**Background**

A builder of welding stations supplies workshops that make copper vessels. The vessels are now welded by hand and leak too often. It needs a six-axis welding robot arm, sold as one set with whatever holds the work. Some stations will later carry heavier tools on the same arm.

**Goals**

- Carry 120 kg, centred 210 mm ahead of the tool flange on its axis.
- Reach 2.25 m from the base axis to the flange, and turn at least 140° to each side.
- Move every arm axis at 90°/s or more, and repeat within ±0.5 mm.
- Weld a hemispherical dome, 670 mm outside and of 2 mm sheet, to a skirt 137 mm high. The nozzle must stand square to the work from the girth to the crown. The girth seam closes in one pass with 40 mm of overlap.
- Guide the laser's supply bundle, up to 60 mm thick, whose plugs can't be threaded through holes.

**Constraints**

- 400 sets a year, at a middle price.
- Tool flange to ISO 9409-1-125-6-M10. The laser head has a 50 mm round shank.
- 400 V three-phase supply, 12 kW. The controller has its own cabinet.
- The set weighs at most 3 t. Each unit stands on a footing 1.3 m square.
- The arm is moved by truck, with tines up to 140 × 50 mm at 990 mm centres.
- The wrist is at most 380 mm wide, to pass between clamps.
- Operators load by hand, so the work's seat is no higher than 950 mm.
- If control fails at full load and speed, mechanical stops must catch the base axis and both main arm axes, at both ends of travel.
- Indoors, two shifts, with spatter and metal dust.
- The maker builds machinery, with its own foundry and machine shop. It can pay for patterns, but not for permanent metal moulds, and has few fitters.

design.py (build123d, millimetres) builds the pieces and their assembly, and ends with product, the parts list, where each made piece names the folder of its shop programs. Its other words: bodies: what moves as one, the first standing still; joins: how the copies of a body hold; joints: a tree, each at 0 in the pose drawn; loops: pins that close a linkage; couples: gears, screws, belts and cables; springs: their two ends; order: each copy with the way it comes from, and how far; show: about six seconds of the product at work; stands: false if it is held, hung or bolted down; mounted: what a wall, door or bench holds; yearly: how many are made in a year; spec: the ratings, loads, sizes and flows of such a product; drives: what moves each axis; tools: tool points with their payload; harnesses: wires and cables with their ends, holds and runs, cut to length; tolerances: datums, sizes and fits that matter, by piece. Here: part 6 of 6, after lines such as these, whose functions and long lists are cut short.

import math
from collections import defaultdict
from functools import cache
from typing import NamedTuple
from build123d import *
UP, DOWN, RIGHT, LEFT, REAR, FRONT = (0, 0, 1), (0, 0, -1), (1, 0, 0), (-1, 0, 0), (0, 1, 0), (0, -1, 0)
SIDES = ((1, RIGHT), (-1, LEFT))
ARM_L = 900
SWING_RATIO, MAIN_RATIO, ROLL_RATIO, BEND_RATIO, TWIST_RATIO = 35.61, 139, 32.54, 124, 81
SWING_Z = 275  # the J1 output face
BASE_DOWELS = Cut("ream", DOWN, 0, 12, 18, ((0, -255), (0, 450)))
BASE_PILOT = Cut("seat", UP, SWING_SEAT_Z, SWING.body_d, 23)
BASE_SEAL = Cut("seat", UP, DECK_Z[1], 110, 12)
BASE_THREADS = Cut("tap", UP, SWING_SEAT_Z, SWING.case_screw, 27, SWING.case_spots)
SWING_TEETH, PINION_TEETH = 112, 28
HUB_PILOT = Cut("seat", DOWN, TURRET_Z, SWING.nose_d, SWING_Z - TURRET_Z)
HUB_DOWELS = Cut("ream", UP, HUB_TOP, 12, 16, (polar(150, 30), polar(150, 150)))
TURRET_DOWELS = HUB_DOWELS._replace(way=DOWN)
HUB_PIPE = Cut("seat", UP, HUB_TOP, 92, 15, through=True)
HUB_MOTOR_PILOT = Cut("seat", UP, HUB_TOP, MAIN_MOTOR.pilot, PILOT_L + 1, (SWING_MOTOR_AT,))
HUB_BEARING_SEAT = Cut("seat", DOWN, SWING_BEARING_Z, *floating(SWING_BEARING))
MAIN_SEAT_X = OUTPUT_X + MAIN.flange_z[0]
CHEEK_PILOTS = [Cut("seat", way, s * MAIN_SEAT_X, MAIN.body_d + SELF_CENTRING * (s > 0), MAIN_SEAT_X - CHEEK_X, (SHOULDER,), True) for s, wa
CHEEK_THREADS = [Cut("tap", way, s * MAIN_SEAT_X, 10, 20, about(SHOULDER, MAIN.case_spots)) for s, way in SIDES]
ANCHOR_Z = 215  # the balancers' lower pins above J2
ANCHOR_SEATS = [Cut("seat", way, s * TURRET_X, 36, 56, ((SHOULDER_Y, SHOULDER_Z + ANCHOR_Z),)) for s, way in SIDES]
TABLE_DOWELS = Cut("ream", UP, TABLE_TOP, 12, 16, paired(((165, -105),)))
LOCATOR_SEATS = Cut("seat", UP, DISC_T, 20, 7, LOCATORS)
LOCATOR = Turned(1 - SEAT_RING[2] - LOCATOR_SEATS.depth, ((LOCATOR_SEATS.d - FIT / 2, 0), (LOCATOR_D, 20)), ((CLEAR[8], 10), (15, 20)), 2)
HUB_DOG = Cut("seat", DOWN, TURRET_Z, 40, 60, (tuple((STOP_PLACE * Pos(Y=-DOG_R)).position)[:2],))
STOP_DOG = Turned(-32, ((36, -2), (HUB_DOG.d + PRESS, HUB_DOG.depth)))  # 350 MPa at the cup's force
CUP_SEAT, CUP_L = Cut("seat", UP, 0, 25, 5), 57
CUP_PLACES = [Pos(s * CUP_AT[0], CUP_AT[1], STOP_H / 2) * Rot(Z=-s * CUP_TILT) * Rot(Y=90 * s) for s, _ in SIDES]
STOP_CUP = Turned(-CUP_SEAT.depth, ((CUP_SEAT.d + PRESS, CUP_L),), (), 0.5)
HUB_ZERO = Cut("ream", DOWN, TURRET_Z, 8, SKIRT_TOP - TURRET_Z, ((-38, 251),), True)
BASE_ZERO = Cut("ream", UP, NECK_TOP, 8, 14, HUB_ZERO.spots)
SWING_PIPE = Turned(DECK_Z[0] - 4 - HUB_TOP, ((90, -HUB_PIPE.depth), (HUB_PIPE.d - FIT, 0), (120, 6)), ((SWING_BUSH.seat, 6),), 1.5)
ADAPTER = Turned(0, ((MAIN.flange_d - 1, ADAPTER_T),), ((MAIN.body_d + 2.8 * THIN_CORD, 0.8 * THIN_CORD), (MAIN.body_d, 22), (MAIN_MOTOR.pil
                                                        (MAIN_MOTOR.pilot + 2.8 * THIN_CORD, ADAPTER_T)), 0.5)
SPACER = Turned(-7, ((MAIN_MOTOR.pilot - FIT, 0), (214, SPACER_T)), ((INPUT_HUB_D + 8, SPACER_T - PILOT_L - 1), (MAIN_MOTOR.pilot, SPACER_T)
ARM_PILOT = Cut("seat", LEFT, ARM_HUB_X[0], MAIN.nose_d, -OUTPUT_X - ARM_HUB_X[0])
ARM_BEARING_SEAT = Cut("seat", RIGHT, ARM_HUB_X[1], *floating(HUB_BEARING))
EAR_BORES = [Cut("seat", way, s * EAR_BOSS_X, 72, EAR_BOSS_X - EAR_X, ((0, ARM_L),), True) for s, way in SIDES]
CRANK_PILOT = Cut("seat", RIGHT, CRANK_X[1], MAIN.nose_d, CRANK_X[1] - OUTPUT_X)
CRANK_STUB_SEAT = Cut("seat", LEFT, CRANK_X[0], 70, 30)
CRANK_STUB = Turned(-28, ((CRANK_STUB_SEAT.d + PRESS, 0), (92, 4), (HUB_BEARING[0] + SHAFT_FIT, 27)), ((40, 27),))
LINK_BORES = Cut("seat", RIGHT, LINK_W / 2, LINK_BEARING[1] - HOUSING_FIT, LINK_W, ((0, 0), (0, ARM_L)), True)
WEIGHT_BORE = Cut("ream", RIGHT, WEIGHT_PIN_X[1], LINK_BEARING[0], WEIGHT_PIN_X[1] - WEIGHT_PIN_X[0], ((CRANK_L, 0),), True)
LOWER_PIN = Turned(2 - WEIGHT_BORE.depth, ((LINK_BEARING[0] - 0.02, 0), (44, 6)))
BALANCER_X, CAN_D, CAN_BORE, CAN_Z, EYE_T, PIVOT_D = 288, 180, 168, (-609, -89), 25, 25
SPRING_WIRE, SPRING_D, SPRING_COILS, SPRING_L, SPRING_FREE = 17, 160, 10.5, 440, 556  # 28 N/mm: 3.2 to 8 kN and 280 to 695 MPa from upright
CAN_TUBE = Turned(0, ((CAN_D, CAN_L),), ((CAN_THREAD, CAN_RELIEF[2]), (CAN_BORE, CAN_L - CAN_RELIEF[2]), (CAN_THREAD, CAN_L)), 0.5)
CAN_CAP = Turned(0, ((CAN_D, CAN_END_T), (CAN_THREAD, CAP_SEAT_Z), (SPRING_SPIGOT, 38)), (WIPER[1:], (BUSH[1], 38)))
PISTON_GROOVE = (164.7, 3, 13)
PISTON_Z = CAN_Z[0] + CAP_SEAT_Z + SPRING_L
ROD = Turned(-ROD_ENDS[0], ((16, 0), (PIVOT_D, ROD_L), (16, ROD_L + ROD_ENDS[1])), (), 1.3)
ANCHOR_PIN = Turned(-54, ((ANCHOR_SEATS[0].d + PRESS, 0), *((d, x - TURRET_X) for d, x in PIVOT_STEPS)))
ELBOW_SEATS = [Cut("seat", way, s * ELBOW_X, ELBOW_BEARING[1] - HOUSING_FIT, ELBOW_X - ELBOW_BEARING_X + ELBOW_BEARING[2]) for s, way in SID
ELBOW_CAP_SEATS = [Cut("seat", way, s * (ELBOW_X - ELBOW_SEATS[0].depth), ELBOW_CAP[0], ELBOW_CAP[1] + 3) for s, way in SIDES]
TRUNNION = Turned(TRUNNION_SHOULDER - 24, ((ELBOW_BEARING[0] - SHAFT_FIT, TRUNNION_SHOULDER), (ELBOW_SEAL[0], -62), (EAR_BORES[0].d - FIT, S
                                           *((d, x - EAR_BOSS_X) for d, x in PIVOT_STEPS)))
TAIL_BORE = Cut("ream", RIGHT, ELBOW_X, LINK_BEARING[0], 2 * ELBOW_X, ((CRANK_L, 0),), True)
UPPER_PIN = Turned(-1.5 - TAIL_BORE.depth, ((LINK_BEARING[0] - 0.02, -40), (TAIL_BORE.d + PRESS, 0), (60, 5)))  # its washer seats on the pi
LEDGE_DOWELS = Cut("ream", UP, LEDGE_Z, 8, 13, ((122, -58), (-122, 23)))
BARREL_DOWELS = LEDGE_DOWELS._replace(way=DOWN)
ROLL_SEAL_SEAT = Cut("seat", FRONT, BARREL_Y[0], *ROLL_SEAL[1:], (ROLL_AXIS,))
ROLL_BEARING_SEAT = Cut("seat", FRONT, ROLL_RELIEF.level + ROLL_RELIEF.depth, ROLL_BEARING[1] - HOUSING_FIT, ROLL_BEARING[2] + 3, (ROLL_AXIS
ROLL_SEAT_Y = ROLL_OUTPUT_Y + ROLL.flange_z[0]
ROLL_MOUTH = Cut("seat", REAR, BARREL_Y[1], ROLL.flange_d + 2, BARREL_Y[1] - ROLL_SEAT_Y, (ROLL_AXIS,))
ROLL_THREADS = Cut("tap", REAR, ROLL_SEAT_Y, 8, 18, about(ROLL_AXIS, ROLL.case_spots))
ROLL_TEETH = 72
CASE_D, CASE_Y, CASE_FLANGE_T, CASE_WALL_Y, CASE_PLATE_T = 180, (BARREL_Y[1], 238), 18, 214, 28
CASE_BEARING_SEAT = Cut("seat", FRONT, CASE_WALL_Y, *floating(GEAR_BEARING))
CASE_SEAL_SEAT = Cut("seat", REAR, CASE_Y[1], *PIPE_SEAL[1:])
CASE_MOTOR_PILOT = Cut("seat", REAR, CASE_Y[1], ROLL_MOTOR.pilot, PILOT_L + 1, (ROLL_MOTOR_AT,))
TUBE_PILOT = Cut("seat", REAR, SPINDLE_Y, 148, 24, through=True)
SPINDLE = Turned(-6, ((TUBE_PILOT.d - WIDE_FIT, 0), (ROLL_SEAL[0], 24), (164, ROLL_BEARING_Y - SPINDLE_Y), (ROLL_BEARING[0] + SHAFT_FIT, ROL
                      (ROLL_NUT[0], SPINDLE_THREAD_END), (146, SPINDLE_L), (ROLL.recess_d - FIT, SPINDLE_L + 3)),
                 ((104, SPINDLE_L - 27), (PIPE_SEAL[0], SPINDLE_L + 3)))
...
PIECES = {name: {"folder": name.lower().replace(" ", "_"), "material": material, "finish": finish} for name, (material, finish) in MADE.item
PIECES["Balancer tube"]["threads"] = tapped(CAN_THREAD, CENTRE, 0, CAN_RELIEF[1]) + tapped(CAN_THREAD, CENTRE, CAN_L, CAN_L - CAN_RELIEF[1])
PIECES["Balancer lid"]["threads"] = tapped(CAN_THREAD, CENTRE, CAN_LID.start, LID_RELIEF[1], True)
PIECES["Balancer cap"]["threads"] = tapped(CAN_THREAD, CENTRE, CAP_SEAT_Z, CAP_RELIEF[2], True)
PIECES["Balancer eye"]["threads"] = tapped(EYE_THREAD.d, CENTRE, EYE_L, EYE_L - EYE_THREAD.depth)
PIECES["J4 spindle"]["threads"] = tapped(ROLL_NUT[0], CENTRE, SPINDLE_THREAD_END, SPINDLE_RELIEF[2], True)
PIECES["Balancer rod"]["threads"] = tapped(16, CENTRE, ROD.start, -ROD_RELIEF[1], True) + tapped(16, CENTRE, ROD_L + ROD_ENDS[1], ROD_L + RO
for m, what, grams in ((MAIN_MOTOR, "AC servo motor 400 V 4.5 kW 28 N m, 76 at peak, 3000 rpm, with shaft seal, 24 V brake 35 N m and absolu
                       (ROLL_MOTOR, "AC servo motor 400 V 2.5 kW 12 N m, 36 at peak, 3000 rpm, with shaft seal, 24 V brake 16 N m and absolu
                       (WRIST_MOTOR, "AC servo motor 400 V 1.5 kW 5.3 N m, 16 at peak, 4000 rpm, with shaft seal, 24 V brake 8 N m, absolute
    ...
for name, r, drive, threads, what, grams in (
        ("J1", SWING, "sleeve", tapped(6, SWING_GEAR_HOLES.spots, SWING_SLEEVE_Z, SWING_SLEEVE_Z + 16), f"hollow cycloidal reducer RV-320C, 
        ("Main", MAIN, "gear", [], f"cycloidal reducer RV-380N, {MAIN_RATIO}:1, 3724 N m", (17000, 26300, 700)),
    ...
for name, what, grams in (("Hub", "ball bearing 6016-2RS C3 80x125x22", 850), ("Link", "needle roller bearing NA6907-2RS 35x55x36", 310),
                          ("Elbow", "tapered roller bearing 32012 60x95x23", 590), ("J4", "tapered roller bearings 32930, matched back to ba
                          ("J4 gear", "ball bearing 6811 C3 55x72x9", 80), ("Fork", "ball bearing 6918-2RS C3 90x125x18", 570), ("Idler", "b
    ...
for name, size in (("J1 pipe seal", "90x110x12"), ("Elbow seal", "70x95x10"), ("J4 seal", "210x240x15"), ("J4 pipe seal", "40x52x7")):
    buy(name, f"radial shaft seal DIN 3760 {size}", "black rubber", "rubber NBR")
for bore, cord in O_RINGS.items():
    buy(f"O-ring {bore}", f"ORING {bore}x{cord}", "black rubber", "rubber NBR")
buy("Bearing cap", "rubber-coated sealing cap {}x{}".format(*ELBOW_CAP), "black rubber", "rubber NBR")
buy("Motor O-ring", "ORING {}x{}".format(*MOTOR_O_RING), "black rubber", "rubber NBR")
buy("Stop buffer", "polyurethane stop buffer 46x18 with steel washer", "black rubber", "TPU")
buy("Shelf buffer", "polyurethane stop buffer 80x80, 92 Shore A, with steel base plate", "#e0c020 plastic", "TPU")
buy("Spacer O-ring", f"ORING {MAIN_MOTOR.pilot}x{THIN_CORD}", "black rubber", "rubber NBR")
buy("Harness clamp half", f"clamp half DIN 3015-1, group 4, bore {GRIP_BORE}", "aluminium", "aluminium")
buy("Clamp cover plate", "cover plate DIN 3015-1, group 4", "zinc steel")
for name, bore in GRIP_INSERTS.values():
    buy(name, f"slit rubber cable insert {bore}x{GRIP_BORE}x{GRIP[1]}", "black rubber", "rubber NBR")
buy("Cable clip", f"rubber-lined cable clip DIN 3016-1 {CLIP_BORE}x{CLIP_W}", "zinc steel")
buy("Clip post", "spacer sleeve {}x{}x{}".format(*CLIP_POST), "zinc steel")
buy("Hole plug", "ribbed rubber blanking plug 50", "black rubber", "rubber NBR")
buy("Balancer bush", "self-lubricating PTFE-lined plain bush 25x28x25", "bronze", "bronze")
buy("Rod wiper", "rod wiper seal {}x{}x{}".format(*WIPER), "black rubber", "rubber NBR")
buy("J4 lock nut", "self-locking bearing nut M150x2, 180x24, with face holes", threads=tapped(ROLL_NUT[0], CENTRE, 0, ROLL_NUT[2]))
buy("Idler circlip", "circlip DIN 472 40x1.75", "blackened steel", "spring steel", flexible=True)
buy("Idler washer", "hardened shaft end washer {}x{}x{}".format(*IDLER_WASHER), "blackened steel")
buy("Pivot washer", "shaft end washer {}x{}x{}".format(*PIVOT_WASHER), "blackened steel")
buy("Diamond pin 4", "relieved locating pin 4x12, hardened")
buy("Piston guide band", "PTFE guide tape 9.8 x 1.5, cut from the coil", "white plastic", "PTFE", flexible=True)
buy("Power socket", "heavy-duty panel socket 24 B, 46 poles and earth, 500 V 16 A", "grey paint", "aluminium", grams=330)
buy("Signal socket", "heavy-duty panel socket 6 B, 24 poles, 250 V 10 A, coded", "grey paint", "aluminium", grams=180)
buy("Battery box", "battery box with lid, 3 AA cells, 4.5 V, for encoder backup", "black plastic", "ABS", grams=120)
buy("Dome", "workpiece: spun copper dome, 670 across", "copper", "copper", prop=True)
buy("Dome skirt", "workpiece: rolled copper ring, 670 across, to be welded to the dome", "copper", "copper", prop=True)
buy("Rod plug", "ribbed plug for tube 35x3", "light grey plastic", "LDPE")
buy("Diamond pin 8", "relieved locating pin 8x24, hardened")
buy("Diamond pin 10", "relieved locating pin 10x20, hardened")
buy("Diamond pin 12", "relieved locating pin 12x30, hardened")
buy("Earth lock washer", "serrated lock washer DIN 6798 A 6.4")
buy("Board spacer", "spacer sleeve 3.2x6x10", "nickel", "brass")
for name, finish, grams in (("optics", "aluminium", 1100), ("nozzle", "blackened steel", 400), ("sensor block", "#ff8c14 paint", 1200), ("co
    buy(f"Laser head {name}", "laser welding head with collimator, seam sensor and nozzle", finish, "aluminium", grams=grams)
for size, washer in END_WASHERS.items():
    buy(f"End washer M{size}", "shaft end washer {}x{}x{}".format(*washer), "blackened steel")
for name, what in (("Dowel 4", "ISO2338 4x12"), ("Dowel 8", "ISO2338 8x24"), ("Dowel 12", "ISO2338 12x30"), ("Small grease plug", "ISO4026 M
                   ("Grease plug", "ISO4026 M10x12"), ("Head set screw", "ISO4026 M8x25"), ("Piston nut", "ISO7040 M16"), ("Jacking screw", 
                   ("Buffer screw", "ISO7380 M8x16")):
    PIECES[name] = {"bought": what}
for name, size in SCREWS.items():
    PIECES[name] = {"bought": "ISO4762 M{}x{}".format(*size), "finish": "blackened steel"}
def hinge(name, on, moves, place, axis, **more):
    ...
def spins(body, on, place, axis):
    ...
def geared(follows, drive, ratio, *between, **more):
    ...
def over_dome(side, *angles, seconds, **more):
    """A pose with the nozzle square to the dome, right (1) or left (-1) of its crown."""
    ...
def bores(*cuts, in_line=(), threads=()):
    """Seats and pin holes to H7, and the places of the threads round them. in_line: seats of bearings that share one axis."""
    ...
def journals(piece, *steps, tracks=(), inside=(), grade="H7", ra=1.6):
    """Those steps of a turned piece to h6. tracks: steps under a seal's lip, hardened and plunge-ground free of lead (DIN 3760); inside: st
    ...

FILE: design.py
TOLERANCES = {
    "Base": bores(BASE_PILOT, BASE_SEAL, BASE_DOWELS, BASE_ZERO, threads=[BASE_THREADS]),
    "Swing hub": bores(HUB_MOTOR_PILOT, HUB_PIPE, HUB_DOWELS, HUB_ZERO, HUB_DOG, in_line=[HUB_PILOT, HUB_BEARING_SEAT]),
    "Turret": bores(*CHEEK_PILOTS, *ANCHOR_SEATS, TURRET_DOWELS, threads=CHEEK_THREADS), "Lower arm": bores(*EAR_BORES, in_line=[ARM_PILOT, ARM_BEARING_SEAT]),
    "Crank": bores(in_line=[CRANK_PILOT, CRANK_STUB_SEAT]), "Link bar": bores(LINK_BORES), "Counterweight": bores(WEIGHT_BORE),
    "Elbow housing": bores(*ELBOW_SEATS, *ELBOW_CAP_SEATS, LEDGE_DOWELS, TAIL_BORE),
    "J4 housing": bores(BARREL_DOWELS, ROLL_SEAL_SEAT, in_line=[ROLL_MOUTH, ROLL_BEARING_SEAT], threads=[ROLL_THREADS]),
    "J4 gear case": bores(CASE_MOTOR_PILOT, CASE_SEAL_SEAT, in_line=[CASE_BEARING_SEAT]),
    "Forearm tube": bores(TUBE_PILOT, TUBE_DOWELS), "Wrist fork": bores(BEND_PILOT, FORK_BEARING_SEAT, PLATE_SEAT, STUD_SEATS, CHEEK_DOWELS, threads=[BEND_THREADS]),
    "Gear cover": bores(COVER_DOWELS, in_line=[COVER_BEARING_SEAT]), "Tilting body": bores(BODY_MOUTH, BODY_PIN, in_line=[BODY_PILOT, BODY_TRUNNION_SEAT, BODY_BEARING_SEAT]),
    "Crank stub": journals(CRANK_STUB, 0, 2), "Elbow trunnion": journals(TRUNNION, 0, 2, 6, tracks=[1]),
    "J4 spindle": journals(SPINDLE, 0, 3, 6, tracks=[1], inside=[1]), "J4 cable pipe": journals(ROLL_PIPE, 0, tracks=[1]), "J1 cable pipe": journals(SWING_PIPE, 1, tracks=[0]),
    "J5 motor plate": journals(MOTOR_PLATE, 0, inside=[0]), "J6 adapter": journals(TWIST_ADAPTER, 0, inside=[0, 1]),
    "Wrist trunnion": journals(WRIST_TRUNNION, 0, 1), "Idler stud": journals(IDLER_STUD, 0, 3),
    "Stop dog": journals(STOP_DOG, 1), "Stop cup": journals(STOP_CUP, 0),
    "Stop block": {"general": "ISO 2768-mK", "features": [{"at": xyz(place, 0, 0, -3), "d": CUP_SEAT.d, "size": "H7"} for place in CUP_PLACES]},
    "Shoulder adapter": journals(ADAPTER, inside=[1, 2]), "Motor spacer": journals(SPACER, 0, inside=[1]),
    "Lower link pin": journals(LOWER_PIN, 0), "Upper link pin": journals(UPPER_PIN, 0, 1), "Balancer pin": journals(ANCHOR_PIN, 0, 3),
    "Balancer tube": journals(CAN_TUBE, inside=[1], grade="H9", ra=0.4), "Balancer rod": journals(ROD, tracks=[1]), "Balancer cap": journals(CAN_CAP, inside=[0, 1]),
    "Balancer piston": {"general": "ISO 2768-mK", "features": [{"at": (PISTON_GROOVE[0] / 2, 0, sum(PISTON_GROOVE[1:]) / 2), "size": "h9"}]},
    "Balancer lug": bores(PIVOT_SEAT), "Balancer eye": bores(PIVOT_SEAT),
    "Table body": bores(TURRET_DOWELS, TABLE_DOWELS), "Table disc": bores(DISC_DOWELS, LOCATOR_SEATS),
    "Work locator": {"general": "ISO 2768-mK", "features": [{"at": (d / 2, 0, z - 6), "size": "h8"} for d, z in LOCATOR.outside]},
    "J5 idler gear": {"general": "ISO 2768-mK", "features": [{"at": (0, 0, GEAR_W / 2), "d": IDLER.inside[-1][0], "size": "H6", "ra": 0.8}]}}
TOLERANCES["J4 gear case"]["features"].append({"at": (CASE_SPIGOT[0] / 2, CASE_Y[0] - 2, 0), "size": "h7"})

APPROACH, RETREAT, GIRTH = (26.2, 8.3, 45.9, -34.4, -51.3, 98.2), (18.6, -5.3, 33.6, -31.4, -37.8, 70.7), (19.6, 12.4, 54.5, -23.6, -56.8, 103.5)
MERIDIAN = ((18.2, 3.6, 46, -24.6, -48.7, 84.3), (14.1, -3.8, 38.7, -21.9, -40.8, 62), (7.8, -8.8, 33.7, -13.8, -34.5, 34), (0, -10.7, 31.8, 0, -31.8, 0))
TABLE_TURN = 185  # each way: a closed seam and its overlap
SHOW = [over_dome(1, *APPROACH, seconds=2.4), over_dome(1, *GIRTH, seconds=0.5),
        {"move": {"table": TABLE_TURN}, "seconds": 3.7, "steady": True},  # the seam between dome and skirt, as the table turns
        *(over_dome(1, *pose, seconds=0.35, steady=True) for pose in MERIDIAN),  # a seam over the crown
        *(over_dome(-1, *pose, seconds=0.35, steady=True) for pose in MERIDIAN[2:0:-1]),
        over_dome(-1, *RETREAT, seconds=0.4), over_dome(1, *[0] * 6, seconds=2.4)]
SHOW[0]["move"]["table"], SHOW[-1]["move"]["table"] = -TABLE_TURN, 0
ANCHORS = [J2 * Pos(s * BALANCER_X, 0, ANCHOR_Z) for s, _ in SIDES]
product = {
    "name": "Six-axis welding robot arm, 120 kg, with laser head and turntable",
    "yearly": 400,

    "pieces": PIECES,
    "bodies": dict(BODIES),
    "joins": JOINS,
    "joints": [
        hinge("J1", "ground", "turret", ROBOT * Pos(Z=SWING_Z - 50), UP, range=[-155, 155]),
        hinge("J2", "turret", "lower arm", J2 * Pos(X=-MAIN_SEAT_X), RIGHT, range=[-68, 72]),
        # The controller keeps J3 less J2 within the elbow pivot's range, and J3 under 68 + 0.8 J2, where the counterweight nears the balancers
        hinge("J3", "turret", "crank", J2 * Pos(X=MAIN_SEAT_X), RIGHT, range=[-30, 105], after={"J2": 40}),
        hinge("elbow pivot", "lower arm", "elbow", ELBOW, RIGHT, range=[-72, 68]),
        hinge("link pivot", "crank", "link", LINK, RIGHT, range=[-68, 72]),
        hinge("J4", "elbow", "forearm", J4, REAR, range=[-240, 240]),
        hinge("J5", "forearm", "wrist", WRIST, RIGHT, range=[-120, 120]),
        hinge("J6", "wrist", "flange", WRIST * Pos(Y=TWIST_OUTPUT_Y), REAR, range=[-360, 360]),
        hinge("table", "ground", "table", TABLE * Pos(Z=SWING_Z - 50), UP, range=[-TABLE_TURN, TABLE_TURN]),
        *(joint for k, anchor in enumerate(ANCHORS, 1) for joint in (
            hinge(f"balancer {k}", "lower arm", f"balancer {k}", anchor * Pos(Z=ARM_L - ANCHOR_Z), RIGHT, range=[-14, 14]),
            {"name": f"balancer rod {k}", "type": "slide", "on": f"balancer {k}", "moves": f"balancer rod {k}", "at": tuple((anchor * Pos(Z=100)).position), "axis": DOWN, "range": [0, 175]})),
        spins("J1 input", "turret", ROBOT * Pos(Z=SWING_Z), UP), spins("table input", "table", TABLE * Pos(Z=SWING_Z), UP),
        spins("J4 input", "forearm", J4 * Pos(Y=ROLL_SEAT_Y), REAR), spins("J5 input", "wrist", WRIST * Pos(X=BEND_OUTPUT_X - INPUT_BEARING[2] / 2), RIGHT),
        *(spins(f"J5 idler {k}", "forearm", WRIST * Pos(GEAR_X + GEAR_W / 2, y, 0), RIGHT) for k, y in enumerate(IDLER_Y, 1)),
        *(spins(f"{axis} rotor", on, MOTORS[axis][1], way) for axis, on, way in (
            ("J1", "turret", UP), ("J2", "turret", RIGHT), ("J3", "turret", RIGHT), ("J4", "elbow", REAR), ("J5", "forearm", RIGHT), ("J6", "wrist", REAR), ("table", "table", UP)))],
    "loops": [{"between": ["link", "elbow"], "at": tuple((LINK * Pos(Z=ARM_L)).position), "axis": RIGHT},
              *({"between": [f"balancer rod {k}", "turret"], "at": tuple(anchor.position), "axis": RIGHT} for k, anchor in enumerate(ANCHORS, 1))],
    "couples": [  # a reducer's input sleeve or shaft is counted against the carrier that it runs in
        geared("J1 input", "J1", SWING_RATIO - 1, "J1 reducer input sleeve-2", "J1 reducer carrier-2", unit=True),
        geared("J1 rotor", "J1 input", -SWING_TEETH / PINION_TEETH, "Motor pinion-2", "J1 centre gear-2"),
        geared("J2 rotor", "J2", MAIN_RATIO, "Main reducer input gear-2", "Main reducer carrier-2", unit=True),
        geared("J3 rotor", "J3", MAIN_RATIO, "Main reducer input gear-1", "Main reducer carrier-1", unit=True),
        geared("J4 input", "J4", ROLL_RATIO - 1, "J4 reducer input sleeve-1", "J4 reducer carrier-1", unit=True),
        geared("J4 rotor", "J4 input", -ROLL_RATIO / (ROLL_RATIO - 1) * ROLL_TEETH / PINION_TEETH, "Motor pinion-3", "J4 centre gear-1"),
        geared("J5 input", "J5", BEND_RATIO - 1, "J5 reducer input shaft-1", "J5 reducer carrier-1", unit=True),
        geared("J5 idler 1", "J5 input", -BEND_RATIO / (BEND_RATIO - 1) * BEND_TEETH[2] / BEND_TEETH[1], "J5 idler gear-1", "J5 gear-1"),
        geared("J5 idler 2", "J5 idler 1", -1, "J5 idler gear-2", "J5 idler gear-1"),
        geared("J5 rotor", "J5 idler 2", -BEND_TEETH[1] / BEND_TEETH[0], "J5 pinion-1", "J5 idler gear-2"),
        geared("J6 rotor", "J6", TWIST_RATIO, "J6 reducer input gear-1", "J6 reducer carrier-1", unit=True),
        geared("table input", "table", SWING_RATIO - 1, "J1 reducer input sleeve-1", "J1 reducer carrier-1", unit=True),
        geared("table rotor", "table input", -SWING_TEETH / PINION_TEETH, "Motor pinion-1", "J1 centre gear-1")],
    "springs": [{"copy": f"Balancer spring-{k}", "from": [f"balancer {k}", tuple((ELBOW * Pos(s * BALANCER_X, 0, PISTON_Z - SPRING_L)).position)],
                 "to": [f"balancer rod {k}", tuple((ELBOW * Pos(s * BALANCER_X, 0, PISTON_Z)).position)]} for k, (s, _) in enumerate(SIDES, 1)],
    # Motor x ratio x 0.8 (and 0.98 a spur mesh), or the reducer's own rating if that is less. With the rated load, the parallelogram,
    # the counterweight and the balancers leave at most 1230 N m on J2 and 1710 N m on J3. J1 and the table, at 138:1, need 0.83 for their reducer's rating.
    "drives": [{"joint": axis, "by": MOTOR_COPIES[axis], "rated": rated, "peak": peak, "speed": speed, "brake": True} for axis, rated, peak, speed in (
        ("J1", 3130, 7800, 100), ("J2", 3110, 8400, 110), ("J3", 3110, 8400, 100), ("J4", 490, 1225, 120), ("J5", 500, 1250, 120), ("J6", 340, 970, 180), ("table", 3130, 7800, 100))],
    "tools": [{"on": "Tool arm-1", "at": tuple(HOLDER.position), "payload_kg": 120}],
    "harnesses": HARNESSES,
    "tolerances": TOLERANCES,
    "order": ORDER,
    "show": SHOW,
    "stands": False,
    "mounted": ["Floor plate-1", "Base-1"],  # the floor anchors and the interlocked, light-tight fence belong to the site
    # The arm's 1550 kg, and an estimate for the floor plate (400), the turntable with its work (570) and the head and guide (20).
    "spec": {"grams": 2540000, "volts": 400, "watts": 12000, "mates": [["Tool flange-1", "PCD 125"]]},
}
